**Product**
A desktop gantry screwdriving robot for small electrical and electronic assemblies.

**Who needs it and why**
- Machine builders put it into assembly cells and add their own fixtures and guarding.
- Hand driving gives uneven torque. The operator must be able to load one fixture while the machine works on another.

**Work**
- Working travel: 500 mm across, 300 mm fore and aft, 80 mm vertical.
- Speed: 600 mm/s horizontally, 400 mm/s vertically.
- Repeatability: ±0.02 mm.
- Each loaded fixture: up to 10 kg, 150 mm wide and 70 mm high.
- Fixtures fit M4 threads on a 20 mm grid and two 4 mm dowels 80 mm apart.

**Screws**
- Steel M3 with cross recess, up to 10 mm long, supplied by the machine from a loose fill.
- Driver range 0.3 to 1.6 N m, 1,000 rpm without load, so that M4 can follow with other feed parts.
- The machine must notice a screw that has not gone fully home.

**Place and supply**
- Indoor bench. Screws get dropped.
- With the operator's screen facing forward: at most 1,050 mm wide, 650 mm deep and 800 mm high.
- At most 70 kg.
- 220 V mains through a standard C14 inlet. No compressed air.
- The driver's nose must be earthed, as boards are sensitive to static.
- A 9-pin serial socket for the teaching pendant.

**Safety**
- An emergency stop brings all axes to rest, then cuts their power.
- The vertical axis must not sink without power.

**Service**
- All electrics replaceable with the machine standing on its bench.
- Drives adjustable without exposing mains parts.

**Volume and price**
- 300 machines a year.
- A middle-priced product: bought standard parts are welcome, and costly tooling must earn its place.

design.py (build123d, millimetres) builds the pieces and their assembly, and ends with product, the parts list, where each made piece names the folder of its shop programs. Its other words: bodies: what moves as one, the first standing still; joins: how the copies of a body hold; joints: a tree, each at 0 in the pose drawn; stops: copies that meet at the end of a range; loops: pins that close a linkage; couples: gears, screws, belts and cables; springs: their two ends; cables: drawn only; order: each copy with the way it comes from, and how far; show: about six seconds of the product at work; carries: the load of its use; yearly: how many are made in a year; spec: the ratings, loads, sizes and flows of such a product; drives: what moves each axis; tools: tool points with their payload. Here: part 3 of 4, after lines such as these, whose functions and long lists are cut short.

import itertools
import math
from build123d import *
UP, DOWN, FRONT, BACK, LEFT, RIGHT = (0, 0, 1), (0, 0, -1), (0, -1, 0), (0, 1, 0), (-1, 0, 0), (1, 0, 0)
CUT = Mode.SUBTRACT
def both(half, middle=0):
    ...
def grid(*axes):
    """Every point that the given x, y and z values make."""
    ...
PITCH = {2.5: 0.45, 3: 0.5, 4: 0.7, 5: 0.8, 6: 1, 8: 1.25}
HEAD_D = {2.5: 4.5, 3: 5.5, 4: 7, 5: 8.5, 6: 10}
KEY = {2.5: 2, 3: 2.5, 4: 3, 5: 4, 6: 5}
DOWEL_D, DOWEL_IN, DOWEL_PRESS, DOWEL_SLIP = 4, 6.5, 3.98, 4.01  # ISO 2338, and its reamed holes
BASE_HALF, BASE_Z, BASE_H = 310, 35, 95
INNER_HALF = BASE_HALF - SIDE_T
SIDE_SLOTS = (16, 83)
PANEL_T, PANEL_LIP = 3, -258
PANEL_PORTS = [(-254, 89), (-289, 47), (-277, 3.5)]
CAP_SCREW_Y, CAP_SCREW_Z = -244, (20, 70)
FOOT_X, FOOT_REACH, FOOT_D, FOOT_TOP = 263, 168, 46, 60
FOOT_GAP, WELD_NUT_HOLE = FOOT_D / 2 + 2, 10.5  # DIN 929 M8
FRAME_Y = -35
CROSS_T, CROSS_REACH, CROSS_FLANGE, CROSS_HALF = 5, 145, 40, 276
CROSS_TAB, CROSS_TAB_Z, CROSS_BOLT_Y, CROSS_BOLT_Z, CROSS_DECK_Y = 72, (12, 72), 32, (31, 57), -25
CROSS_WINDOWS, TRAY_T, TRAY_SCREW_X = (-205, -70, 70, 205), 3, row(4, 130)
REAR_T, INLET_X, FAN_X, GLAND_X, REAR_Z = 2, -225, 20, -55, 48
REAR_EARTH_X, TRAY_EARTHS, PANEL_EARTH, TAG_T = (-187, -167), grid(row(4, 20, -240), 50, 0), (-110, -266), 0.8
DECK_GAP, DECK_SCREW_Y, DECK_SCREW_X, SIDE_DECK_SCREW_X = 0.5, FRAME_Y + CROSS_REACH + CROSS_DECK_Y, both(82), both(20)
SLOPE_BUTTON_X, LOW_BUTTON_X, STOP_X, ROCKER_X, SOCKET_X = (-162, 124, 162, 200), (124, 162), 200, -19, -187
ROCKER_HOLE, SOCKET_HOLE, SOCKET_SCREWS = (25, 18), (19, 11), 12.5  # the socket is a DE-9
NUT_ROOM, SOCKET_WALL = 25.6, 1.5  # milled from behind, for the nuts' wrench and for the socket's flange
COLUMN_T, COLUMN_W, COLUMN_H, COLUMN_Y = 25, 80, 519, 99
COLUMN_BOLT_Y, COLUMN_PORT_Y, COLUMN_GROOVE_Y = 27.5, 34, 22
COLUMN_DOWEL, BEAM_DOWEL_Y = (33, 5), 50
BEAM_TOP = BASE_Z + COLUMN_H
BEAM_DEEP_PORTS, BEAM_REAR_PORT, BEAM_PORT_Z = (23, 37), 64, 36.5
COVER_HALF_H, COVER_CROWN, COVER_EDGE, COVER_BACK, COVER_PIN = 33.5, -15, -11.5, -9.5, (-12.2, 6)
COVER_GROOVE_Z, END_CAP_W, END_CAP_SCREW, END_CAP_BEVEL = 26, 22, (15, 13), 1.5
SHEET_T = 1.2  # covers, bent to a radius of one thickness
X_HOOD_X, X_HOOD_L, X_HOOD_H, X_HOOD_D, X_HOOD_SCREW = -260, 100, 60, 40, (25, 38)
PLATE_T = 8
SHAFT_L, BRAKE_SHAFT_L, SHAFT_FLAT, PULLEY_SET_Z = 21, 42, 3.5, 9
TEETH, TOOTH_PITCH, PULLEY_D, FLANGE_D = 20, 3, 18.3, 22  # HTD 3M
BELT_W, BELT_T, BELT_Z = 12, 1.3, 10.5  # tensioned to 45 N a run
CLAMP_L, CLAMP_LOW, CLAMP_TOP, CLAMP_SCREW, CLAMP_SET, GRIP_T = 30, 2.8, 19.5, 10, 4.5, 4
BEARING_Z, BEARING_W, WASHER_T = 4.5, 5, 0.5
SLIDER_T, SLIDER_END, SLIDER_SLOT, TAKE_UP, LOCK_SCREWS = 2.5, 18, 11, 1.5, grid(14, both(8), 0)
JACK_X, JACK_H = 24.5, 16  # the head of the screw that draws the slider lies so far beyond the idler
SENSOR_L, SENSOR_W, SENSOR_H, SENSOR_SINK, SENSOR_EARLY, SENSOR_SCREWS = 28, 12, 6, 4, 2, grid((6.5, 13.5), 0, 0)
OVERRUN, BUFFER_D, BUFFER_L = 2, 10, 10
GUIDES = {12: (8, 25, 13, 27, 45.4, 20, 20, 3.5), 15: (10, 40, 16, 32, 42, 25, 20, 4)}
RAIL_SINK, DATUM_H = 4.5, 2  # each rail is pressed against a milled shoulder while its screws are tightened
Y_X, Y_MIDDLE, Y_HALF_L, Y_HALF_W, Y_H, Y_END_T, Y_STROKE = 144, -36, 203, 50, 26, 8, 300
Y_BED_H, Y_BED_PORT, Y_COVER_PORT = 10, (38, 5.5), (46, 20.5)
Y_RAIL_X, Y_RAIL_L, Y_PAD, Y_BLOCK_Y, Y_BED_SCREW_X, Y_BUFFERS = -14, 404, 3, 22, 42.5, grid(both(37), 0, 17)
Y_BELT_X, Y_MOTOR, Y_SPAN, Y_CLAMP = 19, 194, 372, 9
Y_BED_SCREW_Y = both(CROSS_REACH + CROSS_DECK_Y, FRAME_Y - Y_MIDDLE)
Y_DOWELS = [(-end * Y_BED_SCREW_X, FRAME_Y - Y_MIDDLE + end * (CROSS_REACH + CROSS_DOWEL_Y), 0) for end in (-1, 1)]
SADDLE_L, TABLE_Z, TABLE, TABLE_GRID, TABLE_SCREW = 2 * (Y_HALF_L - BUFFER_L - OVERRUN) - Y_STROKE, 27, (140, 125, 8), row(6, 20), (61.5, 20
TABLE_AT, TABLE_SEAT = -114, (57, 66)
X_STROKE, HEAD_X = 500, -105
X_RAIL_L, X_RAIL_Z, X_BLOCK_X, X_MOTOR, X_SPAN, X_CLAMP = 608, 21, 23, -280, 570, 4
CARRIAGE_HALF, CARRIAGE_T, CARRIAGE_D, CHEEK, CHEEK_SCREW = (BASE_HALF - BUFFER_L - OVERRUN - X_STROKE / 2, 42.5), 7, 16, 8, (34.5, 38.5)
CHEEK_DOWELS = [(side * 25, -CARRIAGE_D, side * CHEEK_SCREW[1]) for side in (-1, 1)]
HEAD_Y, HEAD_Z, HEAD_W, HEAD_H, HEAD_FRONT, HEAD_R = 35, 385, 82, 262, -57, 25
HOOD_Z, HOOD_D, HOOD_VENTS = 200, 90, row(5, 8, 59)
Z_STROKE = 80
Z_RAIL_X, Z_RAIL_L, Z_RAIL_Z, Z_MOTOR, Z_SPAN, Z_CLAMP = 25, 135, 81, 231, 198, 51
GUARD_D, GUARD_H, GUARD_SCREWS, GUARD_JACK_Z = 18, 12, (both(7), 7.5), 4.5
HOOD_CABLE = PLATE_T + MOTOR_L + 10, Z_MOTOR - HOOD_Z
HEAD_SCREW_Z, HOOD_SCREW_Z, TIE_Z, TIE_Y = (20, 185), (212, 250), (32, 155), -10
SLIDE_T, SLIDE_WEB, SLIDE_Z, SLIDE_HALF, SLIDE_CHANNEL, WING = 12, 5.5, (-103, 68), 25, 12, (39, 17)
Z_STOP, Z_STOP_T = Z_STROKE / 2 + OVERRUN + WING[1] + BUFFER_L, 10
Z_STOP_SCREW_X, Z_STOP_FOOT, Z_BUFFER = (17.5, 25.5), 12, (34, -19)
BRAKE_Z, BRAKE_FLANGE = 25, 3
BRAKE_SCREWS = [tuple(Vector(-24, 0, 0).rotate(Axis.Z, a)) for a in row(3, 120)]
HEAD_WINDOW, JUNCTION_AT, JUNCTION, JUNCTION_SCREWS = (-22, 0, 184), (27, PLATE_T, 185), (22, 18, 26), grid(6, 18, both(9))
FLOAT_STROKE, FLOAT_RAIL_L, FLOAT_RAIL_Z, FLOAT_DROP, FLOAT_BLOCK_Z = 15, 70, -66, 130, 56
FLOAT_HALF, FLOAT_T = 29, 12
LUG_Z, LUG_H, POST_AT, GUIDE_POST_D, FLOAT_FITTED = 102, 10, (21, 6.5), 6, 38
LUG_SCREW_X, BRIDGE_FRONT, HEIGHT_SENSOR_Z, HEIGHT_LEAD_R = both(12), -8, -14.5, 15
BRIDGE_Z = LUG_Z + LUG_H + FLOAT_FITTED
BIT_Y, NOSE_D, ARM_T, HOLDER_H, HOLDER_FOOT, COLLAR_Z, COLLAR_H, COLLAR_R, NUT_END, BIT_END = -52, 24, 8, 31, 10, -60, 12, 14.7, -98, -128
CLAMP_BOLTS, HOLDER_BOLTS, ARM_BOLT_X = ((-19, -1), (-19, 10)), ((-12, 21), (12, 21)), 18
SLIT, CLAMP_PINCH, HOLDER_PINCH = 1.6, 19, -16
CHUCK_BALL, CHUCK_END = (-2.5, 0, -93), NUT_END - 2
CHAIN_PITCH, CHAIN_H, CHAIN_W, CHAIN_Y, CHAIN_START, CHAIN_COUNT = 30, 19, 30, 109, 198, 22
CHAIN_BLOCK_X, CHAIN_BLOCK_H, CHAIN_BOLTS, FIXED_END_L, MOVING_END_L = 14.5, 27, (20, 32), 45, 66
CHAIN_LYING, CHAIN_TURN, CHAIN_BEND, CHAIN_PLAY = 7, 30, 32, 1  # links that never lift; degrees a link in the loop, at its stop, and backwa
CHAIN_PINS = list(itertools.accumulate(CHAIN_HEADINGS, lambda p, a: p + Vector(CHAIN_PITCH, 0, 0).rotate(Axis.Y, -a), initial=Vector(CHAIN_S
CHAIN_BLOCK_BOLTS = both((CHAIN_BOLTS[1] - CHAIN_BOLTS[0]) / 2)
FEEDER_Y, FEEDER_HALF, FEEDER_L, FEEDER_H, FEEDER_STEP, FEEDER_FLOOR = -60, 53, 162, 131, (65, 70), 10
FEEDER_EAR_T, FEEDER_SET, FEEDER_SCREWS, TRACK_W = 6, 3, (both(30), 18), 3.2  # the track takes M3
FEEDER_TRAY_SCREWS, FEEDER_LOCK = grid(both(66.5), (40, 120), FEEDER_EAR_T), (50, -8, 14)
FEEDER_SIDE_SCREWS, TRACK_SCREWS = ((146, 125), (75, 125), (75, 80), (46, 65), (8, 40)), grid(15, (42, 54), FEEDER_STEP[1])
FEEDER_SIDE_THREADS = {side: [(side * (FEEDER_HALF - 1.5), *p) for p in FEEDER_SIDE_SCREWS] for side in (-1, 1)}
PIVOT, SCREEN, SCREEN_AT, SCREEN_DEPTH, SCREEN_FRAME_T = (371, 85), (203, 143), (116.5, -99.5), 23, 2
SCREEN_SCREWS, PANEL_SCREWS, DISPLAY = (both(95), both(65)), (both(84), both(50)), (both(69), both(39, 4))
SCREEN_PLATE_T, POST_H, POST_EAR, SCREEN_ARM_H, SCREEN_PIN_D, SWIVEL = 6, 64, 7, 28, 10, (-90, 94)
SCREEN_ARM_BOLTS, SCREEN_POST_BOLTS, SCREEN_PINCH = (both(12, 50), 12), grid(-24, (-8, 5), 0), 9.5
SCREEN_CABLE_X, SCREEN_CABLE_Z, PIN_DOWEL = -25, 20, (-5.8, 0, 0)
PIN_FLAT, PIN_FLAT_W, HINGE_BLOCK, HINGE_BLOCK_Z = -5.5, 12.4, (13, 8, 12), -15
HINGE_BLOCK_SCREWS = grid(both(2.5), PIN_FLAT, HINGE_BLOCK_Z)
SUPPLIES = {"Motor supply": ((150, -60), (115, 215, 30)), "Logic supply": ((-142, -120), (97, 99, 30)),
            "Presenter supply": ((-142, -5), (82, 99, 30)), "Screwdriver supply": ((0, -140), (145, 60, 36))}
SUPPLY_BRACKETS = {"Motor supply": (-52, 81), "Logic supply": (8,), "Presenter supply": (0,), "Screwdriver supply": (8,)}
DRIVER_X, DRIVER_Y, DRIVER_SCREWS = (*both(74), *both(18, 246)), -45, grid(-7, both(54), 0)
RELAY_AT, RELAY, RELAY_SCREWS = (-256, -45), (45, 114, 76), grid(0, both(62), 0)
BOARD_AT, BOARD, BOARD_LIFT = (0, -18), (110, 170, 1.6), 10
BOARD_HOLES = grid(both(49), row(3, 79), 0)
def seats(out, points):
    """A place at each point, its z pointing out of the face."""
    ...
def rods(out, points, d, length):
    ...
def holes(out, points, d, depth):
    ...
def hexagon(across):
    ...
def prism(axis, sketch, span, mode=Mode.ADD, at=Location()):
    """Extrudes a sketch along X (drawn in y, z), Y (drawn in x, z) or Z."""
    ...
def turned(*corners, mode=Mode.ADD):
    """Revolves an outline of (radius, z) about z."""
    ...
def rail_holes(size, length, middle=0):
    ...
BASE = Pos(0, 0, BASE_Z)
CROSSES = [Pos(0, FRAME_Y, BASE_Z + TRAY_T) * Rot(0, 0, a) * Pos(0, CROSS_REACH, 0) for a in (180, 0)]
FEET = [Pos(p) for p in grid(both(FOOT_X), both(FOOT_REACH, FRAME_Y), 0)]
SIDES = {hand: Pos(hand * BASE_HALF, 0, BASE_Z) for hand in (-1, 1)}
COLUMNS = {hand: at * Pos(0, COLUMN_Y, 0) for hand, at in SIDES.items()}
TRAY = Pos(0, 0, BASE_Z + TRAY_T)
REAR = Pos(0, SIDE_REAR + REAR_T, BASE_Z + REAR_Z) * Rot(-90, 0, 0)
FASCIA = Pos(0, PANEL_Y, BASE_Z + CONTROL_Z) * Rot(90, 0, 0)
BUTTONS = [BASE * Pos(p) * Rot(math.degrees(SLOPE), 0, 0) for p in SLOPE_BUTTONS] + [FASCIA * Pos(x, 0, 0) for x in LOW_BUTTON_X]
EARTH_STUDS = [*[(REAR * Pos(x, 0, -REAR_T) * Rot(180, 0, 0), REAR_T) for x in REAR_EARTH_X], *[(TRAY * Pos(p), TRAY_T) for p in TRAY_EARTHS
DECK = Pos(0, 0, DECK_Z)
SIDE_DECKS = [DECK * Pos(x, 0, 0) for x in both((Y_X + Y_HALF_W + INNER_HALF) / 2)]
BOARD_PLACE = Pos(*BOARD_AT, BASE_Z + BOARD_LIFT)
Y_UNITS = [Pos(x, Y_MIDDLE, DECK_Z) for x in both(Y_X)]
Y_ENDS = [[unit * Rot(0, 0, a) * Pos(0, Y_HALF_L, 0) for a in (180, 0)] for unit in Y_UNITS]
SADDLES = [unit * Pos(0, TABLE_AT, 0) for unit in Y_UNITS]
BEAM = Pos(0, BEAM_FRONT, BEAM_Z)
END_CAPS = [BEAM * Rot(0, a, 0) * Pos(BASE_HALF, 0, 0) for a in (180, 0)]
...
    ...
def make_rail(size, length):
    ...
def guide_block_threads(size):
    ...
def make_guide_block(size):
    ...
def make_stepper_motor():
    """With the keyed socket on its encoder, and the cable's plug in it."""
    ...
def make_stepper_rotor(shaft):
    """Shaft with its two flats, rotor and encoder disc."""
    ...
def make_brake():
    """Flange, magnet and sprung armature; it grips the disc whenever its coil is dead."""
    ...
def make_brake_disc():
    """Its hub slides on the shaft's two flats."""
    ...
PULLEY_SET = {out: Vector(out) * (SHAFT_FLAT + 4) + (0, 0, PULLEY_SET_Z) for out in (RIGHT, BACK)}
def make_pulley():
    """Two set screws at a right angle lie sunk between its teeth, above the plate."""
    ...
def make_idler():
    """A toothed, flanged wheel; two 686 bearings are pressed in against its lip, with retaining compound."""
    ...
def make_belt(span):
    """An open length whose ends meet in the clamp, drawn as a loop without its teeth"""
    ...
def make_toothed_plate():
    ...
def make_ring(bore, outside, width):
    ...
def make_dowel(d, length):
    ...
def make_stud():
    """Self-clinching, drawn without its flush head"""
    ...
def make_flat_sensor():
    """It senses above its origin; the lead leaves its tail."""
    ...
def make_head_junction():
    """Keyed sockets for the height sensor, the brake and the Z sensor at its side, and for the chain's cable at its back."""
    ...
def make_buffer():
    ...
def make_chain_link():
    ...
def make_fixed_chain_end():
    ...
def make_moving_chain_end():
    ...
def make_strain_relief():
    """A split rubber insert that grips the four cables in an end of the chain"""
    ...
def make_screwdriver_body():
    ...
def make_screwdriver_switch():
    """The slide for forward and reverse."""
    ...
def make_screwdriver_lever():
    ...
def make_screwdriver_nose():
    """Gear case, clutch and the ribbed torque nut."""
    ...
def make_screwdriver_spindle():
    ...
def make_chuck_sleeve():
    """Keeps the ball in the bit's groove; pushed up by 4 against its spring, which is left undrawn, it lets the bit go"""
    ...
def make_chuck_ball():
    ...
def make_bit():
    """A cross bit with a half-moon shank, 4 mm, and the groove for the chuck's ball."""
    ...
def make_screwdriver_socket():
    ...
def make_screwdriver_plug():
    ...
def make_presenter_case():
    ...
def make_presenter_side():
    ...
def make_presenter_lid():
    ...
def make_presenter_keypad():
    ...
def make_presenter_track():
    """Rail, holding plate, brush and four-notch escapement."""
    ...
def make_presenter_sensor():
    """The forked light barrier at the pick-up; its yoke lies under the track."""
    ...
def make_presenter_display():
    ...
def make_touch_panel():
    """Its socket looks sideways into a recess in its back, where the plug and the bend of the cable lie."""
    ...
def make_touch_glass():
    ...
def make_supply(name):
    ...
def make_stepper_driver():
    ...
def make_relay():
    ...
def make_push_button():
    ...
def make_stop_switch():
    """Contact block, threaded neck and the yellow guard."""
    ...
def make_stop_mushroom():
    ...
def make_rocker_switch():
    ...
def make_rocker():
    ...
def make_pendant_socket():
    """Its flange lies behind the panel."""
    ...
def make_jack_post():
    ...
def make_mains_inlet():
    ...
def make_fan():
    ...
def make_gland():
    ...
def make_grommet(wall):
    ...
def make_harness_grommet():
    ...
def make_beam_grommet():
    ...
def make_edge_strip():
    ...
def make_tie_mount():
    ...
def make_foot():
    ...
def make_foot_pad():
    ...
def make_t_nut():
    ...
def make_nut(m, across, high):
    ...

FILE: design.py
def make_weld_nut():
    with BuildPart() as part:
        prism("Z", hexagon(14), (0, 6.5))
        rods(DOWN, [(0, 0, 0)], WELD_NUT_HOLE - 0.1, 0.9)
        holes(UP, [(0, 0, 6.5)], 8, 8)
    return part.part


def make_screw(name):
    """From its name, such as "Cap screw M4x12"; the shank points down from the face that bears."""
    kind, size = name.split(" screw M")
    m, length = map(float, size.split("x"))
    r, head = m / 2, HEAD_D[m] / 2
    crown, key = {"Cap": ([(r, 0), (head, 0), (head, 0.9 * m), (head - 0.1 * m, m)], KEY[m]),
                  "Button": ([(r, 0), (0.95 * m, 0), (0.95 * m, 0.08 * m), (0.8 * m, 0.3 * m), (0.42 * m, 0.55 * m)], KEY[m] - 0.5),
                  "Countersunk": ([(r, -0.62 * m), (1.12 * m, 0)], KEY[m] - 0.5),
                  "Set": ([(r, 0)], r)}[kind]
    top = crown[-1][1]
    with BuildPart() as part:
        turned((0, -length), (r - 0.12 * m, -length), (r, 0.12 * m - length), *crown, (0, top))
        prism("Z", hexagon(key), (top - 0.45 * m, top), CUT)
    return part.part


# ---------------------------------------------------------------- screws

# Screws are bright zinc, of class 10.9. Set screws, the idlers' screws and all screws on moving bodies go in with thread locker.
SCREWS = {}  # kind: the places of its copies
FIXINGS = {}  # what they fix: (copy, body, place)


def fix(what, body, kind, at, out, points, sink=0):
    """Lists a screw at each point of the piece that lies at that place, its head sunk below the face."""
    for seat in seats(out, points):
        SCREWS.setdefault(kind, []).append(at * seat * Pos(0, 0, -sink))
        FIXINGS.setdefault(what, []).append((f"{kind}-{len(SCREWS[kind])}", body, SCREWS[kind][-1]))


def screws(kind):
    screw = make_screw(kind)
    return [at * screw for at in SCREWS[kind]]


for side, hand in (("left", -1), ("right", 1)):
    out, inward = (hand, 0, 0), (-hand, 0, 0)
    for at in CROSSES:
        fix("frame", "frame", "Cap screw M6x12", at, inward, grid(hand * (INNER_HALF - CROSS_T), CROSS_BOLT_Y, CROSS_BOLT_Z))
    fix("corner caps", "frame", "Cap screw M4x25", SIDES[hand], out, grid(0, CAP_SCREW_Y, CAP_SCREW_Z), 4.2)
    fix("corner caps", "frame", "Cap screw M2.5x25", SIDES[hand], out, [(0, *p) for p in PANEL_PORTS], 3)
    fix(f"{side} column", "frame", "Cap screw M5x20", COLUMNS[hand], out, grid(hand * COLUMN_T, both(COLUMN_BOLT_Y), SIDE_SLOTS), 11.3)
    fix(f"{side} beam end", "frame", "Cap screw M4x12", COLUMNS[hand], out, grid(hand * COLUMN_T, BEAM_DEEP_Y, BEAM_SCREW_Z), 21)
    fix(f"{side} beam end", "frame", "Cap screw M4x30", COLUMNS[hand], out, grid(hand * COLUMN_T, BEAM_REAR_PORT + BEAM_IN_COLUMN[0], BEAM_SCREW_Z), 4.2)
    fix("presenter's own", "frame", "Button screw M3x5", FEEDER, out, FEEDER_SIDE_THREADS[hand], -1.5)
    fix("head cover", "head", "Button screw M3x6", HEAD, out, grid(hand * HEAD_W / 2, PLATE_T / 2, HEAD_SCREW_Z))
    fix("Z motor cover", "head", "Button screw M3x6", HEAD, out, grid(hand * HEAD_W / 2, PLATE_T / 2, HOOD_SCREW_Z))
fix("column cap", "frame", "Button screw M4x8", COLUMNS[-1], UP, grid(-COLUMN_T / 2, both(COLUMN_PORT_Y), COLUMN_H + SHEET_T))
fix("tray", "frame", "Button screw M4x8", BASE, DOWN, grid(TRAY_SCREW_X, both(FOOT_REACH, FRAME_Y), 0))
for name, (middle, _) in SUPPLIES.items():
    fix("electrics", "frame", "Button screw M3x5", TRAY * Pos(middle), UP, supply_screws(name), -SHEET_T)
    for side in (-1, 1):
        fix(f"{name} sides", "frame", "Button screw M3x5", TRAY * Pos(middle), (side, 0, 0), supply_sides(name, side), -SHEET_T)
for x in DRIVER_X:
    fix("electrics", "frame", "Button screw M3x6", TRAY * Pos(x, DRIVER_Y, 3), UP, DRIVER_SCREWS)
fix("electrics", "frame", "Button screw M3x6", TRAY * Pos(*RELAY_AT, 3), UP, RELAY_SCREWS)
fix("electrics", "frame", "Button screw M3x6", BOARD_PLACE * Pos(0, 0, BOARD[2]), UP, BOARD_HOLES)
fix("rear panel", "frame", "Button screw M4x10", REAR, UP, REAR_SCREWS)
fix("rear panel", "frame", "Button screw M3x8", REAR, UP, REAR_DECK_SCREWS)
for at, xs in ((DECK, DECK_SCREW_X), *((at, SIDE_DECK_SCREW_X) for at in SIDE_DECKS)):
    fix("deck", "frame", "Countersunk screw M4x12", at, UP, grid(xs, DECK_SCREW_Y, 0))
fix("rear fittings", "frame", "Cap screw M4x25", REAR, UP, FAN_SCREWS)
fix("rear fittings", "frame", "Cap screw M3x8", REAR * Pos(0, 0, 3), UP, INLET_SCREWS)
fix("presenter's own", "frame", "Cap screw M3x12", FEEDER, UP, TRACK_SCREWS, -8)
fix("presenter tray", "frame", "Cap screw M4x12", FEEDER_TRAY, UP, FEEDER_TRAY_SCREWS, -0.8)
fix("presenter", "frame", "Cap screw M4x16", FEEDER, BACK, grid(FEEDER_SCREWS[0], FEEDER_L + 10, FEEDER_SCREWS[1]))
fix("presenter", "frame", "Set screw M4x10", FEEDER_TRAY, FRONT, [FEEDER_LOCK], -2)

for d in DRIVES:
    for out, p in PULLEY_SET.items():
        fix(f"{d.name} pulley", f"{d.name} rotor", "Set screw M4x4", d.at, out, [p])
    fix(f"{d.name} motor", d.on, "Cap screw M4x12", d.motor * Pos(0, 0, -5), DOWN, MOTOR_BOLTS)
    fix(f"{d.name} idler", d.on, "Cap screw M4x20", d.idler, UP, [(0, 0, BEARING_Z + 2 * BEARING_W + WASHER_T)])
    fix(f"{d.name} lock", d.on, "Cap screw M3x10", d.idler, UP, LOCK_SCREWS, -SLIDER_T)
    fix(f"{d.name} sensor", d.on, "Countersunk screw M3x10", d.sensor, UP, SENSOR_SCREWS, -SENSOR_H)
    fix(f"{d.name} belt", d.moves, "Set screw M4x10", d.clamp, FRONT, grid(both(CLAMP_SET), PULLEY_D / 2 - GRIP_T + 1 - 10, BELT_Z))

for d, unit, rail, saddle, ends in zip(DRIVES, Y_UNITS, Y_RAILS, SADDLES, Y_ENDS):
    fix(f"{d.name} bed", "frame", "Cap screw M5x20", unit, UP, grid(both(Y_BED_SCREW_X), Y_BED_SCREW_Y, 10), 5.2)
    fix(f"{d.name} rail", "frame", "Cap screw M3x16", rail, UP, grid(rail_holes(15, Y_RAIL_L), 0, GUIDES[15][0]), RAIL_SINK)
    fix(f"{d.name} jack block", "frame", "Cap screw M3x25", d.idler, UP, JACK_BLOCK_SCREWS)
    fix(f"{d.name} jack", "frame", "Cap screw M4x12", d.idler, RIGHT, [(JACK_X, 0, BELT_Z)])
    fix(f"{d.name} saddle", d.moves, "Countersunk screw M3x8", saddle, UP, SADDLE_SCREWS)
    fix(f"{d.name} saddle", d.moves, "Countersunk screw M3x12", saddle, UP, SADDLE_CLAMP_SCREWS)
    fix(f"{d.name} table", d.moves, "Cap screw M4x12", saddle, UP, grid(both(TABLE_SCREW[0]), both(TABLE_SCREW[1]), TABLE_Z + TABLE[2]), 4.2)
    for at in ends:
        fix(f"{d.name} ends", "frame", "Cap screw M4x12", at, BACK, grid(both(Y_BED_PORT[0]), Y_END_T, Y_BED_PORT[1]), 4.2)
        fix(f"{d.name} cover", "frame", "Cap screw M2.5x12", at, BACK, grid(both(Y_COVER_PORT[0]), Y_END_T, Y_COVER_PORT[1]), 2.7)

for at in X_RAILS:
    fix("X rails", "frame", "Cap screw M3x10", at, UP, grid(rail_holes(12, X_RAIL_L), 0, GUIDES[12][0]), RAIL_SINK)
for at in END_CAPS:
    fix("beam cover", "frame", "Cap screw M4x16", at, FRONT, grid(END_CAP_SCREW[0], -10, both(END_CAP_SCREW[1])))
fix("X motor cover", "frame", "Button screw M3x6", X_HOOD, BACK, grid(both(X_HOOD_SCREW[0]), SHEET_T, both(X_HOOD_SCREW[1])))
fix("X jack", "frame", "Cap screw M4x12", COLUMNS[1], RIGHT, [X_JACK], X_JACK_SINK)
fix("carriage", "head", "Cap screw M3x6", CARRIAGE, FRONT, CARRIAGE_SCREWS, 4)
fix("carriage", "head", "Cap screw M3x20", CARRIAGE, FRONT, grid(both(CLAMP_SCREW, X_CLAMP), -CARRIAGE_T, 0), 6)
fix("Z plate", "head", "Cap screw M4x12", HEAD, FRONT, Z_PLATE_SCREWS, 4.2)

for rail, stop in zip(Z_RAILS, Z_STOPS):
    fix("Z rails", "head", "Cap screw M3x10", rail, UP, grid(rail_holes(12, Z_RAIL_L), 0, GUIDES[12][0]), RAIL_SINK)
    fix("Z stops", "head", "Cap screw M3x16", stop, FRONT, grid(Z_STOP_SCREW_X, -Z_STOP_FOOT, 0), 3.2)
fix("Z stops", "head", "Cap screw M3x20", HEAD, FRONT, grid(GUARD_SCREWS[0], -GUARD_D, GUARD_SCREWS[1]), 3.2)
fix("Z jack", "head", "Cap screw M4x16", HEAD, DOWN, [(0, -BELT_Z, GUARD_JACK_Z)])
fix("brake", "head", "Cap screw M3x35", BRAKE, UP, BRAKE_SCREWS, -BRAKE_FLANGE)
fix("junction", "head", "Cap screw M3x25", HEAD * Pos(JUNCTION_AT), BACK, JUNCTION_SCREWS)
fix("chain block", "head", "Button screw M3x8", CHAIN_BLOCK, DOWN, grid(CHAIN_BLOCK_BOLTS, 0, -SHEET_T))
fix("chain", "head", "Countersunk screw M3x8", CHAIN_BLOCK, UP, grid(CHAIN_BLOCK_BOLTS, 0, CHAIN_BLOCK_H + 2))
fix("chain", "frame", "Countersunk screw M3x8", Pos(CHAIN_START, CHAIN_Y, BEAM_TOP), UP, grid(CHAIN_BOLTS, 0, 2))
fix("slide", "slide", "Cap screw M3x12", SLIDE, FRONT, SLIDE_SCREWS, 3)
fix("slide", "slide", "Countersunk screw M3x12", SLIDE, FRONT, grid(0, -SLIDE_T, both(CLAMP_SCREW, Z_CLAMP)))
fix("height sensor", "slide", "Countersunk screw M3x10", HEIGHT_SENSOR, UP, SENSOR_SCREWS, -SENSOR_H)
fix("float rail", "slide", "Cap screw M3x8", FLOAT_RAIL, UP, grid(rail_holes(12, FLOAT_RAIL_L), 0, GUIDES[12][0]), RAIL_SINK)
fix("bridge", "slide", "Cap screw M3x20", FLOAT, FRONT, grid(both(7), BRIDGE_FRONT, BRIDGE_Z + LUG_H / 2), 6)
fix("float plate", "float", "Cap screw M3x8", FLOAT, FRONT, FLOAT_SCREWS, FLOAT_T - 5)
fix("lug", "float", "Cap screw M3x12", FLOAT, FRONT, grid(LUG_SCREW_X, -FLOAT_T, LUG_Z + LUG_H / 2), FLOAT_T - 5)
fix("guide posts", "float", "Cap screw M3x16", FLOAT, DOWN, grid(both(POST_AT[0]), POST_AT[1], LUG_Z))
fix("preload", "float", "Button screw M3x6", FLOAT, UP, grid(both(POST_AT[0]), POST_AT[1], BRIDGE_Z + LUG_H + 1))
fix("arm", "float", "Cap screw M4x12", FLOAT, DOWN, grid(both(ARM_BOLT_X), -FLOAT_T / 2, -ARM_T), 4.2)
fix("clamps", "float", "Cap screw M4x10", TOOL, DOWN, [(*p, -2 * ARM_T) for p in CLAMP_BOLTS], 4.2)
for what, hand, length in (("earth collar", 1, 4), ("collar tag", -1, 6)):
    fix(what, "float", f"Cap screw M2.5x{length}", TOOL, (hand, 0, 0), [(hand * (NOSE_D / 2 - 0.02 + length), 0, COLLAR_Z + COLLAR_H / 2)])
fix("nose holder", "float", "Cap screw M4x12", TOOL, UP, [(*p, -ARM_T) for p in HOLDER_BOLTS], 4.2)
fix("pinch", "float", "Cap screw M3x20", TOOL, BACK, [(CLAMP_PINCH, 16, -ARM_T / 2)], 3.5)
fix("pinch", "float", "Cap screw M3x20", HOLDER, FRONT, [(HOLDER_PINCH, -16, HOLDER_FOOT / 2)], 3.5)

fix("screen plate", "frame", "Countersunk screw M4x12", HINGE * Pos(0, 0, SCREEN_PLATE_T), UP, COLUMN_PORTS)
fix("screen hinge", "frame", "Countersunk screw M4x12", HINGE * Pos(0, 0, SCREEN_PLATE_T), UP, SCREEN_POST_BOLTS + [(0, 0, 0)])
fix("screen hinge", "screen", "Button screw M4x16", SCREEN_ARM, BACK, [(SCREEN_PINCH, 8, SCREEN_ARM_H / 2)])
fix("hinge block", "frame", "Cap screw M2.5x12", HINGE, FRONT, HINGE_BLOCK_SCREWS, -HINGE_BLOCK[1])
fix("screen box", "screen", "Cap screw M4x12", SCREEN_BOX, UP, SCREEN_BOX_BOLTS)
fix("touch panel", "screen", "Button screw M3x5", SCREEN_FRAME, DOWN, grid(*PANEL_SCREWS, 0))
fix("screen frame", "screen", "Button screw M3x8", SCREEN_FRAME, UP, grid(*SCREEN_SCREWS, SCREEN_FRAME_T))

T_NUTS = [COLUMNS[hand] * Location(Plane(p, BACK, (hand, 0, 0))) for hand in (-1, 1) for p in grid(-hand * 2, both(COLUMN_BOLT_Y), SIDE_SLOTS)]
BUFFERS = [*[at * seat for ends in Y_ENDS for at in ends for seat in seats(FRONT, Y_BUFFERS)], *[COLUMNS[hand] * seats((-hand, 0, 0), [X_BUFFER])[0] for hand in (-1, 1)],
           *[at * seats((0, 0, up), [(*Z_BUFFER, up * Z_STOP_T / 2)])[0] for at, up in zip(Z_STOPS, (1, -1))]]
DOWELS = [(host, at * seat * Pos(0, 0, -DOWEL_IN)) for host, at, out, points in (  # the copy that each is pressed into, and its place
    *[(f"Y saddle-{k}", at, UP, grid(both(TABLE_SCREW[0]), 0, TABLE_Z)) for k, at in enumerate(SADDLES, 1)],
    *[(f"{name} side member-1", COLUMNS[hand], (hand, 0, 0), COLUMN_FOOT_DOWELS) for name, hand in (("Left", -1), ("Right", 1))],
    *[("Beam-1", BEAM, (hand, 0, 0), grid(hand * BASE_HALF, BEAM_DOWEL_Y, both(BEAM_PORT_Z))) for hand in (-1, 1)],
    ("X carriage-1", CARRIAGE, FRONT, CHEEK_DOWELS)) for seat in seats(out, points)]
FIXED_END, MOVING_END = CHAIN_LINKS[0] * Pos(-FIXED_END_L, 0, 0), Pos(CHAIN_PINS[-1])
BEARINGS = [d.idler * Pos(0, 0, BEARING_Z + k * BEARING_W) for d in DRIVES for k in (0, 1)]
PANEL_NUTS = [at * Pos(0, 0, -PANEL_T - 3) for at in (*BUTTONS, FASCIA * Pos(STOP_X, 0, 0))]
GROMMETS = [COLUMNS[1] * seats(RIGHT, [GROMMET_AT])[0], SCREEN_BOX * seats(DOWN, [(SCREEN_CABLE_X, SCREEN_CABLE_Z, 0)])[0]]
GRIP = TOOL * Rot(0, 0, -35)
BRACKETS = [(name, side, TRAY * Pos(middle) * Pos(side * size[0] / 2, y, 0) * Rot(0, 0, 90 - 90 * side))
            for name, (middle, size) in SUPPLIES.items() for side in (-1, 1) for y in SUPPLY_BRACKETS[name]]


if __name__ == "__main__":
    cross_member, foot, foot_pad, t_nut, end_cap = make_cross_member(), make_foot(), make_foot_pad(), make_t_nut(), make_beam_end_cap()
    y_bed, y_cover, y_end_plate, y_saddle, table = make_y_bed(), make_y_cover(), make_y_end_plate(), make_y_saddle(), make_table()
    y_rail, x_rail, z_rail = make_rail(15, Y_RAIL_L), make_rail(12, X_RAIL_L), make_rail(12, Z_RAIL_L)
    y_block, guide_block, buffer, z_stop = make_guide_block(15), make_guide_block(12), make_buffer(), make_z_stop()
    motor, rotor, pulley, y_belt, sensor = make_stepper_motor(), make_stepper_rotor(SHAFT_L), make_pulley(), make_belt(Y_SPAN), make_flat_sensor()
    idler, sleeve, slider, belt_clamp, toothed_plate = make_idler(), make_idler_sleeve(), make_tension_slider(), make_belt_clamp(), make_toothed_plate()
    inner_ring, outer_ring, standoff = make_ring(6, 8.2, BEARING_W), make_ring(8.3, 13, BEARING_W), make_ring(3, 4.2, BOARD_LIFT)
    dowel, bed_dowel, cover_dowel, stud = make_dowel(DOWEL_D, 12), make_dowel(DOWEL_D, 20), make_dowel(3, 10), make_stud()
    washer, washer_m4, spacer, jack_post = make_ring(3.2, 9, 1), make_ring(4.3, 9, 0.8), make_ring(3.2, 7, BRAKE_Z), make_jack_post()
    y_base, side_deck, jack_block, head_cheek = make_y_base(), make_side_deck(), make_jack_block(), make_head_cheek()
    guide_post, float_spring, chain_link, presenter_side = make_guide_post(), make_float_spring(), make_chain_link(), make_presenter_side()
    stepper_driver, push_button, grommet, tie_mount = make_stepper_driver(), make_push_button(), make_grommet(4), make_tie_mount()
    nut_m3, nut_m4, nut_m8, panel_nut = make_nut(3, 5.5, 2.4), make_nut(4, 7, 3.2), make_nut(8, 13, 6.8), make_nut(16, 18, 3)
    small_washer, lock_washer, earth_tag = make_ring(4.3, 8, WASHER_T), make_ring(4.3, 8, WASHER_T), make_ring(4.3, 14, TAG_T)
    foot_plate, weld_nut, edge_strip, strain_relief = make_foot_plate(), make_weld_nut(), make_edge_strip(), make_strain_relief()
    supply_bracket = make_supply_bracket()
    assembly = Compound(children=[
        SIDES[-1] * make_left_side_member(),  # Left side member-1
        SIDES[1] * make_right_side_member(),  # Right side member-1
        *[at * cross_member for at in CROSSES],  # Cross member
        SIDES[-1] * make_left_corner_cap(),  # Left corner cap-1
        SIDES[1] * make_right_corner_cap(),  # Right corner cap-1
        BASE * make_front_panel(),  # Front panel-1
        DECK * make_deck(),  # Deck-1
        *[at * side_deck for at in SIDE_DECKS],  # Side deck
        TRAY * make_bottom_tray(),  # Bottom tray-1
        REAR * make_rear_panel(),  # Rear panel-1
        *[at * foot for at in FEET],  # Foot
        *[at * foot_pad for at in FEET],  # Foot pad
        *[at * Pos(0, 0, BASE_Z - 6.8) * nut_m8 for at in FEET],  # Nut M8
        *[at * BASE * foot_plate for at in FEET],  # Foot plate
        *[at * TRAY * Pos(0, 0, CROSS_T) * weld_nut for at in FEET],  # Weld nut
        *[at * Pos(x, 0, 0) * edge_strip for at in CROSSES for x in CROSS_WINDOWS],  # Edge strip
        *[at * y_base for at in Y_UNITS],  # Y base
        *[at * Pos(p) * Pos(0, 0, -PLATE_T - CROSS_T) * bed_dowel for at in Y_UNITS for p in Y_DOWELS],  # Bed dowel
        *[at * dowel for _, at in DOWELS],  # Dowel
        *[at * y_bed for at in Y_UNITS],  # Y bed
        *[at * y_cover for at in Y_UNITS],  # Y cover
        *[at * y_end_plate for ends in Y_ENDS for at in ends],  # Y end plate
        *[at * y_rail for at in Y_RAILS],  # Y rail
        *[at * Pos(y, 0, 0) * y_block for at in Y_RAILS for y in both(Y_BLOCK_Y, TABLE_AT)],  # Y block
        *[at * y_saddle for at in SADDLES],  # Y saddle
        *[at * Pos(0, 0, TABLE_Z) * table for at in SADDLES],  # Table
        COLUMNS[-1] * make_left_column(),  # Left column-1
        COLUMNS[1] * make_right_column(),  # Right column-1
        COLUMNS[-1] * Pos(-COLUMN_T / 2, 0, COLUMN_H) * make_column_cap(),  # Column cap-1
        *[at * t_nut for at in T_NUTS],  # T-nut
        BEAM * make_beam(),  # Beam-1
        BEAM * make_beam_cover(),  # Beam cover-1
        *[at * end_cap for at in END_CAPS],  # Beam end cap
        *[at * seat * cover_dowel for at in END_CAPS for seat in seats(RIGHT, grid(-6, COVER_PIN[0], both(COVER_PIN[1])))],  # Cover dowel
        X_HOOD * make_x_motor_cover(),  # X motor cover-1
        *[at * x_rail for at in X_RAILS],  # X rail
        *[at * Pos(x, 0, 0) * guide_block for at in X_RAILS for x in both(X_BLOCK_X, HEAD_X)],  # X block
        CARRIAGE * make_x_carriage(),  # X carriage-1
        *[d.motor * motor for d in DRIVES[:3]],  # Stepper motor
        *[d.at * Pos(0, 0, -PLATE_T) * rotor for d in DRIVES[:3]],  # Stepper rotor
        DRIVES[3].motor * make_stepper_motor(),  # Long-shaft motor-1
        DRIVES[3].at * Pos(0, 0, -PLATE_T) * make_stepper_rotor(BRAKE_SHAFT_L),  # Long-shaft rotor-1
        *[DRIVES[3].at * Pos(p) * spacer for p in BRAKE_SCREWS],  # Brake spacer
        BRAKE * make_brake(),  # Brake-1
        BRAKE * make_brake_disc(),  # Brake disc-1
        *[d.at * pulley for d in DRIVES],  # Pulley
        *[d.at * y_belt for d in DRIVES[:2]],  # Y belt
        DRIVES[2].at * make_belt(X_SPAN),  # X belt-1
        DRIVES[3].at * make_belt(Z_SPAN),  # Z belt-1
        *[d.idler * idler for d in DRIVES],  # Idler
        *[d.idler * sleeve for d in DRIVES],  # Idler sleeve
        *[at * inner_ring for at in BEARINGS],  # Inner ring
        *[at * outer_ring for at in BEARINGS],  # Outer ring
        *[d.idler * Pos(0, 0, BEARING_Z + 2 * BEARING_W) * small_washer for d in DRIVES],  # Small washer M4
        *[d.idler * slider for d in DRIVES],  # Tension slider
        *[d.idler * jack_block for d in DRIVES[:2]],  # Jack block
        *[d.clamp * belt_clamp for d in DRIVES],  # Belt clamp
        *[d.clamp * toothed_plate for d in DRIVES],  # Toothed plate
        *[d.sensor * sensor for d in DRIVES],  # Home sensor
        *[at * buffer for at in BUFFERS],  # Buffer
        HEAD * make_z_plate(),  # Z plate-1
        *[at * z_rail for at in Z_RAILS],  # Z rail
        *[at * Pos(-Z_STROKE / 2, 0, 0) * guide_block for at in Z_RAILS],  # Z block
        *[at * z_stop for at in Z_STOPS],  # Z stop
        HEAD * make_belt_guard(),  # Belt guard-1
        SLIDE * make_z_slide(),  # Z slide-1
        HEAD * Pos(JUNCTION_AT) * make_head_junction(),  # Head junction-1
        HEIGHT_SENSOR * make_flat_sensor(),  # Height sensor-1
        FLOAT_RAIL * make_rail(12, FLOAT_RAIL_L),  # Float rail-1
        FLOAT * Pos(0, GUIDES[12][2], FLOAT_BLOCK_Z) * UPRIGHT * guide_block,  # Float block-1
        FLOAT * make_float_plate(),  # Float plate-1
        FLOAT * Pos(0, 0, LUG_Z) * make_float_lug(),  # Float lug-1
        FLOAT * Pos(0, 0, BRIDGE_Z) * make_spring_bridge(),  # Spring bridge-1
        *[at * guide_post for at in FLOAT_POSTS],  # Guide post
        *[at * Pos(0, 0, FLOAT_FITTED + LUG_H) * washer for at in FLOAT_POSTS],  # Washer M3
        *[at * float_spring for at in FLOAT_POSTS],  # Float spring
        TOOL * Pos(0, 0, -2 * ARM_T) * make_driver_arm(),  # Driver arm-1
        TOOL * Pos(0, 0, -ARM_T) * make_driver_clamp(),  # Driver clamp-1
        HOLDER * make_nose_holder(),  # Nose holder-1
        TOOL * Pos(0, 0, COLLAR_Z) * make_earth_collar(),  # Earth collar-1
        COLLAR_TAG * make_ring(2.7, 8, WASHER_T),  # Collar tag-1
        COLLAR_TAG * Pos(0, 0, WASHER_T) * make_nut(2.5, 5, 2),  # Nut M2.5-1
        GRIP * make_screwdriver_body(),  # Screwdriver body-1
        GRIP * make_screwdriver_lever(),  # Screwdriver lever-1
        GRIP * make_screwdriver_switch(),  # Screwdriver switch-1
        TOOL * make_screwdriver_nose(),  # Screwdriver nose-1
        TOOL * make_screwdriver_spindle(),  # Screwdriver spindle-1
        TOOL * make_screwdriver_socket(),  # Screwdriver socket-1
        TOOL * make_screwdriver_plug(),  # Screwdriver plug-1
        TOOL * Pos(0, 0, -78) * make_dowel(4, 3),  # Holder magnet-1
        TOOL * make_chuck_sleeve(),  # Chuck sleeve-1
        TOOL * Pos(CHUCK_BALL) * make_chuck_ball(),  # Chuck ball-1
        TOOL * make_bit(),  # Bit-1
        HEAD * make_head_cover(),  # Head cover-1
        *[HEAD * Pos(x, 0, 0) * head_cheek for x in both((HEAD_W - SHEET_T) / 2)],  # Head cheek
        HEAD * Pos(0, 0, HOOD_Z) * make_z_motor_cover(),  # Z motor cover-1
        *[HEAD * Pos(-HEAD_W / 2, TIE_Y, z) * Rot(0, -90, 0) * tie_mount for z in TIE_Z],  # Tie mount
        CHAIN_BLOCK * make_chain_block(),  # Chain block-1
        FIXED_END * make_fixed_chain_end(),  # Fixed chain end-1
        *[at * chain_link for at in CHAIN_LINKS],  # Chain link
        MOVING_END * make_moving_chain_end(),  # Moving chain end-1
        *[at * strain_relief for at in (FIXED_END, MOVING_END * Pos(MOVING_END_L - 10, 0, 0))],  # Strain relief
        FEEDER_TRAY * make_presenter_tray(),  # Presenter tray-1
        FEEDER * make_presenter_case(),  # Presenter case-1
        *[FEEDER * Pos(x, 0, 0) * presenter_side for x in both(FEEDER_HALF - 0.75)],  # Presenter side
        FEEDER * make_presenter_lid(),  # Presenter lid-1
        FEEDER * make_presenter_keypad(),  # Presenter keypad-1
        FEEDER * make_presenter_track(),  # Presenter track-1
        FEEDER * make_presenter_display(),  # Presenter display-1
        FEEDER * make_presenter_sensor(),  # Presenter sensor-1
        *[FEEDER_TRAY * Pos(p) * washer_m4 for p in FEEDER_TRAY_SCREWS],  # Washer M4
        HINGE * make_screen_plate(),  # Screen plate-1
        HINGE * make_screen_post(),  # Screen post-1
        HINGE * make_screen_pin(),  # Screen pin-1
        HINGE * make_hinge_block(),  # Hinge block-1
        HINGE * Pos(PIN_DOWEL) * Pos(0, 0, -6.5) * make_dowel(3, 10),  # Pin dowel-1
        SCREEN_ARM * make_screen_arm(),  # Screen arm-1
        SCREEN_BOX * make_screen_box(),  # Screen box-1
        SCREEN_FRAME * make_screen_frame(),  # Screen frame-1
        SCREEN_FRAME * Pos(0, 0, SCREEN_FRAME_T) * make_touch_panel(),  # Touch panel-1
        SCREEN_FRAME * Pos(0, 0, SCREEN_FRAME_T) * make_touch_glass(),  # Touch glass-1
        *[at * grommet for at in GROMMETS],  # Grommet
        SIDES[1] * make_harness_grommet(),  # Harness grommet-1
        BEAM * make_beam_grommet(),  # Beam grommet-1
        HEAD * Pos(0, 0, HOOD_Z) * seats(RIGHT, [(HEAD_W / 2, *HOOD_CABLE)])[0] * make_grommet(SHEET_T),  # Sheet grommet-1
        *[at * push_button for at in BUTTONS],  # Push button
        *[at * panel_nut for at in PANEL_NUTS],  # Panel nut
        FASCIA * Pos(STOP_X, 0, 0) * make_stop_switch(),  # Stop switch-1
        FASCIA * Pos(STOP_X, 0, 0) * make_stop_mushroom(),  # Stop mushroom-1
        FASCIA * Pos(ROCKER_X, 0, 0) * make_rocker_switch(),  # Rocker switch-1
        FASCIA * Pos(ROCKER_X, 0, 0) * make_rocker(),  # Rocker-1
        FASCIA * Pos(SOCKET_X, 0, -SOCKET_WALL) * make_pendant_socket(),  # Pendant socket-1
        *[FASCIA * Pos(x, 0, 0) * jack_post for x in both(SOCKET_SCREWS, SOCKET_X)],  # Jack post
        TRAY * Pos(SUPPLIES["Motor supply"][0]) * make_supply("Motor supply"),  # Motor supply-1
        TRAY * Pos(SUPPLIES["Logic supply"][0]) * make_supply("Logic supply"),  # Logic supply-1
        TRAY * Pos(SUPPLIES["Presenter supply"][0]) * make_supply("Presenter supply"),  # Presenter supply-1
        TRAY * Pos(SUPPLIES["Screwdriver supply"][0]) * make_supply("Screwdriver supply"),  # Screwdriver supply-1
        *[at * supply_bracket for _, _, at in BRACKETS],  # Supply bracket
        *[TRAY * Pos(x, DRIVER_Y, 0) * stepper_driver for x in DRIVER_X],  # Stepper driver
        TRAY * Pos(RELAY_AT) * make_relay(),  # Relay-1
        BOARD_PLACE * make_motion_board(),  # Motion board-1
        *[BASE * Pos(BOARD_AT) * Pos(p) * standoff for p in BOARD_HOLES],  # Standoff
        REAR * Pos(INLET_X, 0, 0) * make_mains_inlet(),  # Mains inlet-1
        REAR * Pos(FAN_X, 0, -REAR_T) * make_fan(),  # Fan-1
        REAR * Pos(GLAND_X, 0, 0) * make_gland(),  # Gland-1
        REAR * Pos(GLAND_X, 0, -REAR_T - 4) * make_nut(12, 15, 4),  # Gland nut-1
        *[REAR * Pos(p) * Pos(0, 0, -REAR_T - 2.4) * nut_m3 for p in INLET_SCREWS],  # Nut M3
        *[REAR * Pos(p) * Pos(0, 0, -REAR_T - 15 - 3.2) * nut_m4 for p in FAN_SCREWS],  # Nut M4
        *[at * Pos(0, 0, -wall) * stud for at, wall in EARTH_STUDS],  # Earth stud
        *[at * lock_washer for at, _ in EARTH_STUDS],  # Lock washer
        *[at * Pos(0, 0, WASHER_T) * earth_tag for at, _ in EARTH_STUDS],  # Earth tag
        *[at * Pos(0, 0, WASHER_T + TAG_T) * nut_m4 for at, _ in EARTH_STUDS],  # Earth nut
        *screws("Button screw M3x5"),  # Button screw M3x5
        *screws("Button screw M3x6"),  # Button screw M3x6
        *screws("Button screw M3x8"),  # Button screw M3x8
        *screws("Button screw M4x8"),  # Button screw M4x8
        *screws("Button screw M4x10"),  # Button screw M4x10
        *screws("Button screw M4x16"),  # Button screw M4x16
        *screws("Cap screw M2.5x4"),  # Cap screw M2.5x4
        *screws("Cap screw M2.5x6"),  # Cap screw M2.5x6
        *screws("Cap screw M2.5x12"),  # Cap screw M2.5x12
        *screws("Cap screw M2.5x25"),  # Cap screw M2.5x25
        *screws("Cap screw M3x6"),  # Cap screw M3x6
        *screws("Cap screw M3x8"),  # Cap screw M3x8
        *screws("Cap screw M3x10"),  # Cap screw M3x10
        *screws("Cap screw M3x12"),  # Cap screw M3x12
        *screws("Cap screw M3x16"),  # Cap screw M3x16
        *screws("Cap screw M3x20"),  # Cap screw M3x20
        *screws("Cap screw M3x25"),  # Cap screw M3x25
        *screws("Cap screw M3x35"),  # Cap screw M3x35
        *screws("Cap screw M4x10"),  # Cap screw M4x10
        *screws("Cap screw M4x12"),  # Cap screw M4x12
        *screws("Cap screw M4x16"),  # Cap screw M4x16
        *screws("Cap screw M4x20"),  # Cap screw M4x20
        *screws("Cap screw M4x25"),  # Cap screw M4x25
        *screws("Cap screw M4x30"),  # Cap screw M4x30
        *screws("Cap screw M5x20"),  # Cap screw M5x20
        *screws("Cap screw M6x12"),  # Cap screw M6x12
        *screws("Countersunk screw M3x8"),  # Countersunk screw M3x8
        *screws("Countersunk screw M3x10"),  # Countersunk screw M3x10
        *screws("Countersunk screw M3x12"),  # Countersunk screw M3x12
        *screws("Countersunk screw M4x12"),  # Countersunk screw M4x12
        *screws("Set screw M4x4"),  # Set screw M4x4
        *screws("Set screw M4x10"),  # Set screw M4x10
    ])


# ---------------------------------------------------------------- pieces


def spot(at, *point):
    """A point of something that lies at that place, in the product's frame."""
    return [round(v, 3) for v in (at * Pos(*point or (0, 0, 0))).position]


def way(at, direction):
    return [round(v, 4) for v in (at * Pos(direction)).position - at.position]


def copies(piece, *numbers):
    return [f"{piece}-{n}" for n in numbers]


def every(piece, count):
    return copies(piece, *range(1, count + 1))


def made(material, finish, *names):
    return {name: {"folder": name.lower().replace(" ", "_"), "material": material, "finish": finish} for name in names}

def bought(name, material, finish, grams, threads=()):
    return {"bought": name, "material": material, "finish": finish, "grams": grams, **({"threads": threads} if threads else {})}


def threads(out, points, m, depth, male=False, pitch=None):
    return [{"male": male, "d": m, "pitch": pitch or PITCH[m], "from": list(p), "to": list(Vector(p) - Vector(out) * depth)} for p in points]


GREY, SILVER = "#58595b paint", "aluminium"
STANDARDS = {"Cap": "ISO4762", "Button": "ISO7380", "Countersunk": "ISO10642", "Set": "ISO4026"}
STEPPER = "closed-loop stepper motor NEMA 23, 1.2 N m, 36 V 3 A, with 1000-line encoder and keyed plug, shaft 8 x {}"
SCREWDRIVER = "inline electric screwdriver, DC motor 30 V 48 W with planetary gearbox, clutch and magnetic sleeve chuck, 0.3 to 1.6 N m, 1000 rpm"
PRESENTER = "rotary screw presenter M2.5 to M4, 15 V, with rail and escapement for M3 up to 10 long"
HOLDING_BRAKE = "spring-applied holding brake 0.4 N m, 24 V 6 W"
SENSOR = "flat inductive sensor 12 x 28 x 6, flush, range 4 mm, 24 V, NPN, with keyed plug"
CHAIN = "drag chain 15 x 21, pitch 30, bend radius 55, with end brackets and strain reliefs"
STOP = "emergency stop switch 16 mm, 2 NC, 24 V 3 A, with guard"
ROCKER = "two-pole rocker switch 250 V 10 A"
TOUCH = "6.2 inch touch panel 24 V 6 W, RS-232 on a keyed 4-pole plug, with brass inserts"
FOOT = "levelling foot 46 mm, M8"
GUIDE = "miniature linear guide {}, rail {} long"
BELT = "open timing belt HTD 3M, {} wide, steel cord, {} teeth"

PIECES = {
    **made("aluminium 6063-T6", GREY, "Left side member", "Right side member", "Left column", "Right column"),
    **made("aluminium 6063-T6", SILVER, "Front panel", "Beam", "Beam cover", "Y bed", "Y cover", "Y saddle"),
    **made("aluminium 6061-T6", GREY, "Left corner cap", "Right corner cap", "Beam end cap"),
    **made("aluminium 6061-T6", SILVER, "Y end plate", "Table", "X carriage", "Z plate", "Z stop", "Belt guard", "Z slide", "Float plate", "Float lug", "Spring bridge",
           "Driver arm", "Driver clamp", "Nose holder", "Earth collar", "Chain block", "Tension slider", "Jack block", "Hinge block", "Screen plate", "Screen post", "Screen arm", "Screen box"),
    **made("aluminium 7075-T6", SILVER, "Belt clamp"),
    **made("aluminium 5052-H32", "#17507f paint", "Screen frame"),
    **made("mild steel S235", "zinc steel", "Cross member", "Y base", "Deck", "Side deck", "Bottom tray", "Foot plate"),
    **made("steel DC01", GREY, "Rear panel", "Column cap", "X motor cover", "Head cover", "Head cheek", "Z motor cover"),
    **made("steel DC01", "zinc steel", "Supply bracket"),
    **made("stainless steel 303", "stainless steel", "Idler sleeve", "Guide post"),
    **made("alloy steel 42CrMo4", "steel", "Screen pin"),
    **made("spring steel", "steel", "Float spring"),
    **made("acetal (POM)", "black plastic", "Presenter tray"),
    **made("FR4", "green plastic", "Motion board"),
    "Y rail": bought(GUIDE.format("MGN15C", Y_RAIL_L), "steel", "steel", round(1.06 * Y_RAIL_L)),
    "Y block": bought(GUIDE.format("MGN15C", Y_RAIL_L), "steel", "steel", 59, threads(UP, guide_block_threads(15), 3, GUIDES[15][7])),
    **{f"{axis} rail": bought(GUIDE.format("MGN12H", length), "steel", "steel", round(0.65 * length)) for axis, length in (("X", X_RAIL_L), ("Z", Z_RAIL_L), ("Float", FLOAT_RAIL_L))},
    **{f"{axis} block": bought(GUIDE.format("MGN12H", length), "steel", "steel", 54, threads(UP, guide_block_threads(12), 3, GUIDES[12][7])) for axis, length in (("X", X_RAIL_L), ("Z", Z_RAIL_L), ("Float", FLOAT_RAIL_L))},
    **{f"{kind} {name}": bought(STEPPER.format(shaft), "steel", finish, grams) for kind, shaft in (("Stepper", SHAFT_L), ("Long-shaft", BRAKE_SHAFT_L))
       for name, finish, grams in (("motor", "black paint", 640), ("rotor", "steel", 220))},
    "Brake": bought(HOLDING_BRAKE, "steel", "zinc steel", 190),
    "Brake disc": bought(HOLDING_BRAKE, "steel", "steel", 20),
    "Brake spacer": bought(f"spacer sleeve 3.2 x 7 x {BRAKE_Z}", "steel", "zinc steel", 6),
    "Pulley": bought("timing pulley HTD 3M, 20 teeth, bore 8", "aluminium", SILVER, 11, [t for out, p in PULLEY_SET.items() for t in threads(out, [p], 4, 3.5)]),
    **{f"{d.name[0]} belt": bought(BELT.format(BELT_W, 2 * d.span // TOOTH_PITCH + TEETH), "TPU", "black rubber", round(d.span / 15)) for d in DRIVES},
    "Idler": bought("idler pulley HTD 3M, 20 teeth, bore 13", "aluminium", SILVER, 5),
    "Small washer M4": bought("small washer 4.3 x 8 x 0.5", "steel", "zinc steel", 0.2),
    "Toothed plate": bought(f"belt clamping plate HTD 3M, {BELT_W} wide", "aluminium", SILVER, 4),
    "Inner ring": {"bought": "BEARING 686"},
    "Outer ring": {"bought": "BEARING 686"},
    "Dowel": {"bought": "ISO2338 4x12"},
    "Bed dowel": {"bought": "ISO2338 4x20"},
    "Cover dowel": {"bought": "ISO2338 3x10"},
    "Pin dowel": {"bought": "ISO2338 3x10"},
    "Home sensor": bought(SENSOR, "PBT-GF30", "black plastic", 5),
    "Height sensor": bought(f"{SENSOR} and high-flex lead", "PBT-GF30", "black plastic", 5),
    "Head junction": bought("sensor and actuator junction block, 3 ways, 24 V 2 A", "PBT-GF30", "black plastic", 20),
    "Buffer": bought(f"polyurethane rubber buffer {BUFFER_D} x {BUFFER_L}, 90 Shore A, with M3 stud", "rubber", "black rubber", 1.3, threads(UP, [(0, 0, 0)], 3, 4, male=True)),
    "Chain link": bought(CHAIN, "PA6", "black plastic", 7),
    "Fixed chain end": bought(CHAIN, "PA6", "black plastic", 11),
    "Moving chain end": bought(CHAIN, "PA6", "black plastic", 16),
    "Strain relief": bought(CHAIN, "rubber", "black rubber", 2),
    "Screwdriver body": bought(SCREWDRIVER, "ABS", "#0c5a5e plastic", 300),
    "Screwdriver lever": bought(SCREWDRIVER, "ABS", "black plastic", 4),
    "Screwdriver switch": bought(SCREWDRIVER, "ABS", "#c9c9c4 plastic", 1),
    "Screwdriver nose": bought(SCREWDRIVER, "steel", "blackened steel", 170),
    "Screwdriver spindle": bought(SCREWDRIVER, "steel", "steel", 45),
    "Screwdriver socket": bought(SCREWDRIVER, "zinc", "chrome", 10),
    "Screwdriver plug": bought(SCREWDRIVER, "PVC", "black plastic", 8),
    "Holder magnet": bought(SCREWDRIVER, "neodymium magnet", "steel", 0.3),
    "Chuck sleeve": bought(SCREWDRIVER, "steel", "blackened steel", 2),
    "Chuck ball": bought(SCREWDRIVER, "steel", "steel", 0.03),
    "Bit": bought("magnetised cross bit PH1, half-moon shank 4 x 50", "steel", "steel", 4),
    "Presenter case": bought(PRESENTER, "steel", "#d8d8da paint", 1700, threads(BACK, grid(FEEDER_SCREWS[0], FEEDER_L, FEEDER_SCREWS[1]), 4, 8) + threads(UP, TRACK_SCREWS, 3, 6)
                             + threads(LEFT, FEEDER_SIDE_THREADS[-1], 3, 6) + threads(RIGHT, FEEDER_SIDE_THREADS[1], 3, 6)),
    "Presenter side": bought(PRESENTER, "steel", "#2e2e30 paint", 190),
    "Presenter lid": bought(PRESENTER, "PC", "#b4b4b6 plastic", 12),
    "Presenter keypad": bought(PRESENTER, "PC", "#3585cf plastic", 5),
    "Presenter track": bought(PRESENTER, "steel", "stainless steel", 90),
    "Presenter sensor": bought(PRESENTER, "PC", "#3585cf plastic", 1),
    "Presenter display": bought(PRESENTER, "PC", "#3a3a3c plastic", 0.2),
    "Touch glass": bought(TOUCH, "glass", "#77797e plastic", 20),  # clear, over a dark display
    "Touch panel": bought(TOUCH, "ABS", "#2c2c2e plastic", 460, threads(DOWN, grid(*PANEL_SCREWS, 0), 3, 4.2)),
    **{name: bought(label, "aluminium", "zinc steel", grams, threads(LEFT, supply_sides(name, -1), 3, 5) + threads(RIGHT, supply_sides(name, 1), 3, 5)) for name, label, grams in (
        ("Motor supply", "enclosed power supply 230 V to 36 V 9.7 A, with inrush limiter", 760), ("Logic supply", "enclosed power supply 230 V to 24 V 3.2 A", 300),
        ("Presenter supply", "enclosed power supply 230 V to 15 V 2.4 A", 230), ("Screwdriver supply", "screwdriver power supply 230 V to 30 V 2 A, with start input and torque signal", 380))},
    "Stepper driver": bought("closed-loop stepper driver 24 to 48 V, 5 A", "aluminium", "black paint", 280),
    "Relay": bought("two-channel safety relay 24 V with monitored reset, force-guided contacts 250 V 16 A, off-delay 0.5 s", "PBT-GF30", "yellow plastic", 350),
    "Push button": bought("metal push button 16 mm, 24 V 2 A", "stainless steel", "chrome", 16, threads(UP, [(0, 0, 0)], 16, 12, True, 1)),
    "Panel nut": bought("panel nut M16x1", "brass", "chrome", 2, threads(DOWN, [(0, 0, 0)], 16, 3, pitch=1)),
    "Stop switch": bought(STOP, "PA6", "#f2b632 plastic", 22, threads(UP, [(0, 0, 0)], 16, 12, True, 1)),
    "Stop mushroom": bought(STOP, "PA6", "#ee3b2f plastic", 6),
    "Rocker switch": bought(ROCKER, "PA6", "black plastic", 9),
    "Rocker": bought(ROCKER, "PC", "#d8280f plastic", 2),
    "Pendant socket": bought("D-sub DE-9 socket", "steel", "zinc steel", 7, threads(UP, grid(both(SOCKET_SCREWS), 0, 0), 3, 4)),
    "Jack post": bought("D-sub jack post M3", "brass", "chrome", 1, threads(UP, [(0, 0, 0)], 3, 6, male=True)),
    "Mains inlet": bought("IEC C14 mains inlet 250 V 6 A with 4 A slow fuse and filter", "PA6", "black plastic", 55),
    "Fan": bought("fan 60 x 15, 24 V 2 W", "PBT-GF30", "black plastic", 35),
    "Gland": {"bought": "GLAND M12"},
    "Gland nut": bought("gland lock nut M12x1.5", "PA6", "black plastic", 1, threads(DOWN, [(0, 0, 0)], 12, 4, pitch=1.5)),
    "Lock washer": bought("serrated lock washer 4.3 x 8", "steel", "zinc steel", 0.2),
    "Earth stud": {"bought": "STUD M4x12"},
    "Earth nut": {"bought": "ISO4032 M4"},
    "Collar tag": bought("ring terminal tag M2.5", "brass", "brass", 0.2),
    "Earth tag": bought("earth terminal tag M4", "brass", "brass", 1),
    "Grommet": bought("rubber grommet for a 12 mm hole", "rubber", "black rubber", 1),
    "Harness grommet": bought("oblong rubber sleeve grommet 24 x 36", "rubber", "black rubber", 4),
    "Beam grommet": bought("oblong rubber sleeve grommet 18 x 44", "rubber", "black rubber", 2),
    "Sheet grommet": bought("rubber grommet for a 12 mm hole in sheet", "rubber", "black rubber", 1),
    "Edge strip": bought("rubber grommet strip for 5 mm plate, 240 long", "rubber", "black rubber", 3),
    "Tie mount": bought("self-adhesive cable tie mount", "PA6", "white plastic", 1),
    "Standoff": {"bought": f"STANDOFF M3x{BOARD_LIFT}"},
    "Foot": bought(FOOT, "steel", "zinc steel", 95, threads(UP, [(0, 0, FOOT_TOP)], 8, 36, male=True)),
    "Foot pad": bought(FOOT, "rubber", "black rubber", 12),
    "Weld nut": bought("hexagon weld nut M8", "steel", "zinc steel", 5, threads(UP, [(0, 0, 6.5)], 8, 7.4)),
    "T-nut": bought("T-slot nut M5 with spring ball, slot 6", "steel", "zinc steel", 4, threads(UP, [(0, 0, 1)], 5, 5)),
    "Washer M3": bought("thick washer 3.2 x 9 x 1", "steel", "zinc steel", 0.4),
    "Washer M4": {"bought": "ISO7089 M4"},
    **{f"Nut M{m}": {"bought": f"ISO4032 M{m}"} for m in (2.5, 3, 4, 8)},
    **{kind: {"bought": f"{STANDARDS[kind.split()[0]]} {kind.split()[-1]}", "finish": "zinc steel"} for kind in SCREWS},
}

# ---------------------------------------------------------------- bodies and joints

BELTS = ["Y belt-1", "Y belt-2", "X belt-1", "Z belt-1"]
MOTORS = [*([f"Stepper motor-{k}", f"Stepper rotor-{k}"] for k in (1, 2, 3)), ["Long-shaft motor-1", "Long-shaft rotor-1"]]
SCREWDRIVER_CASE = [f"Screwdriver {name}-1" for name in ("body", "lever", "switch", "nose", "socket", "plug")]
CHUCK = ["Screwdriver spindle-1", "Holder magnet-1", "Chuck sleeve-1", "Chuck ball-1"]
DOWELS_IN = {host: [f"Dowel-{k}" for k, (h, _) in enumerate(DOWELS, 1) if h == host] for host, _ in DOWELS}
# The first links never leave the beam and count as frame; a belt counts with the body that carries its wheels
LINK_BODIES = ["frame" if k < CHAIN_LYING else f"link {k + 1}" for k in range(len(CHAIN_LINKS))]

BODIES = {
    "frame": [],
    "table 1": ["Y saddle-1", "Table-1", *copies("Y block", 1, 2), *DOWELS_IN["Y saddle-1"]],
    "table 2": ["Y saddle-2", "Table-2", *copies("Y block", 3, 4), *DOWELS_IN["Y saddle-2"]],
    "head": ["X carriage-1", *DOWELS_IN["X carriage-1"], *every("X block", 4), "Z plate-1", *every("Z rail", 2), *every("Z stop", 2), "Belt guard-1", *copies("Buffer", 11, 12),
             "Brake-1", *every("Brake spacer", 3), "Head junction-1", "Head cover-1", *every("Head cheek", 2), "Z motor cover-1", "Sheet grommet-1", *every("Tie mount", 2),
             "Chain block-1", "Moving chain end-1", "Strain relief-2"],
    "slide": ["Z slide-1", *every("Z block", 2), "Height sensor-1", "Float rail-1", "Spring bridge-1", *every("Float spring", 2)],
    "float": ["Float plate-1", "Float block-1", "Float lug-1", *every("Guide post", 2), *every("Washer M3", 2), "Driver arm-1", "Driver clamp-1", "Nose holder-1", "Earth collar-1",
              "Collar tag-1", "Nut M2.5-1", *SCREWDRIVER_CASE],
    "spindle": [*CHUCK, "Bit-1"],
    "screen": ["Screen arm-1", "Screen box-1", "Screen frame-1", "Touch panel-1", "Touch glass-1", "Grommet-2"],
    **{body: [f"Chain link-{k}"] for k, body in enumerate(LINK_BODIES, 1) if body != "frame"},
}
for k, d in enumerate(DRIVES, 1):
    BODIES[d.on] += [f"{name}-{k}" for name in ("Idler sleeve", "Small washer M4", "Tension slider", "Home sensor")] + copies("Inner ring", 2 * k - 1, 2 * k) + [MOTORS[k - 1][0], BELTS[k - 1]]
    BODIES[d.moves] += [f"Belt clamp-{k}", f"Toothed plate-{k}"]
    BODIES[f"{d.name} rotor"] = [MOTORS[k - 1][1], f"Pulley-{k}"]
    BODIES[f"{d.name} idler"] = [f"Idler-{k}", *copies("Outer ring", 2 * k - 1, 2 * k)]
BODIES["Z rotor"].append("Brake disc-1")
for name, body, _ in itertools.chain(*FIXINGS.values()):
    BODIES[body].append(name)
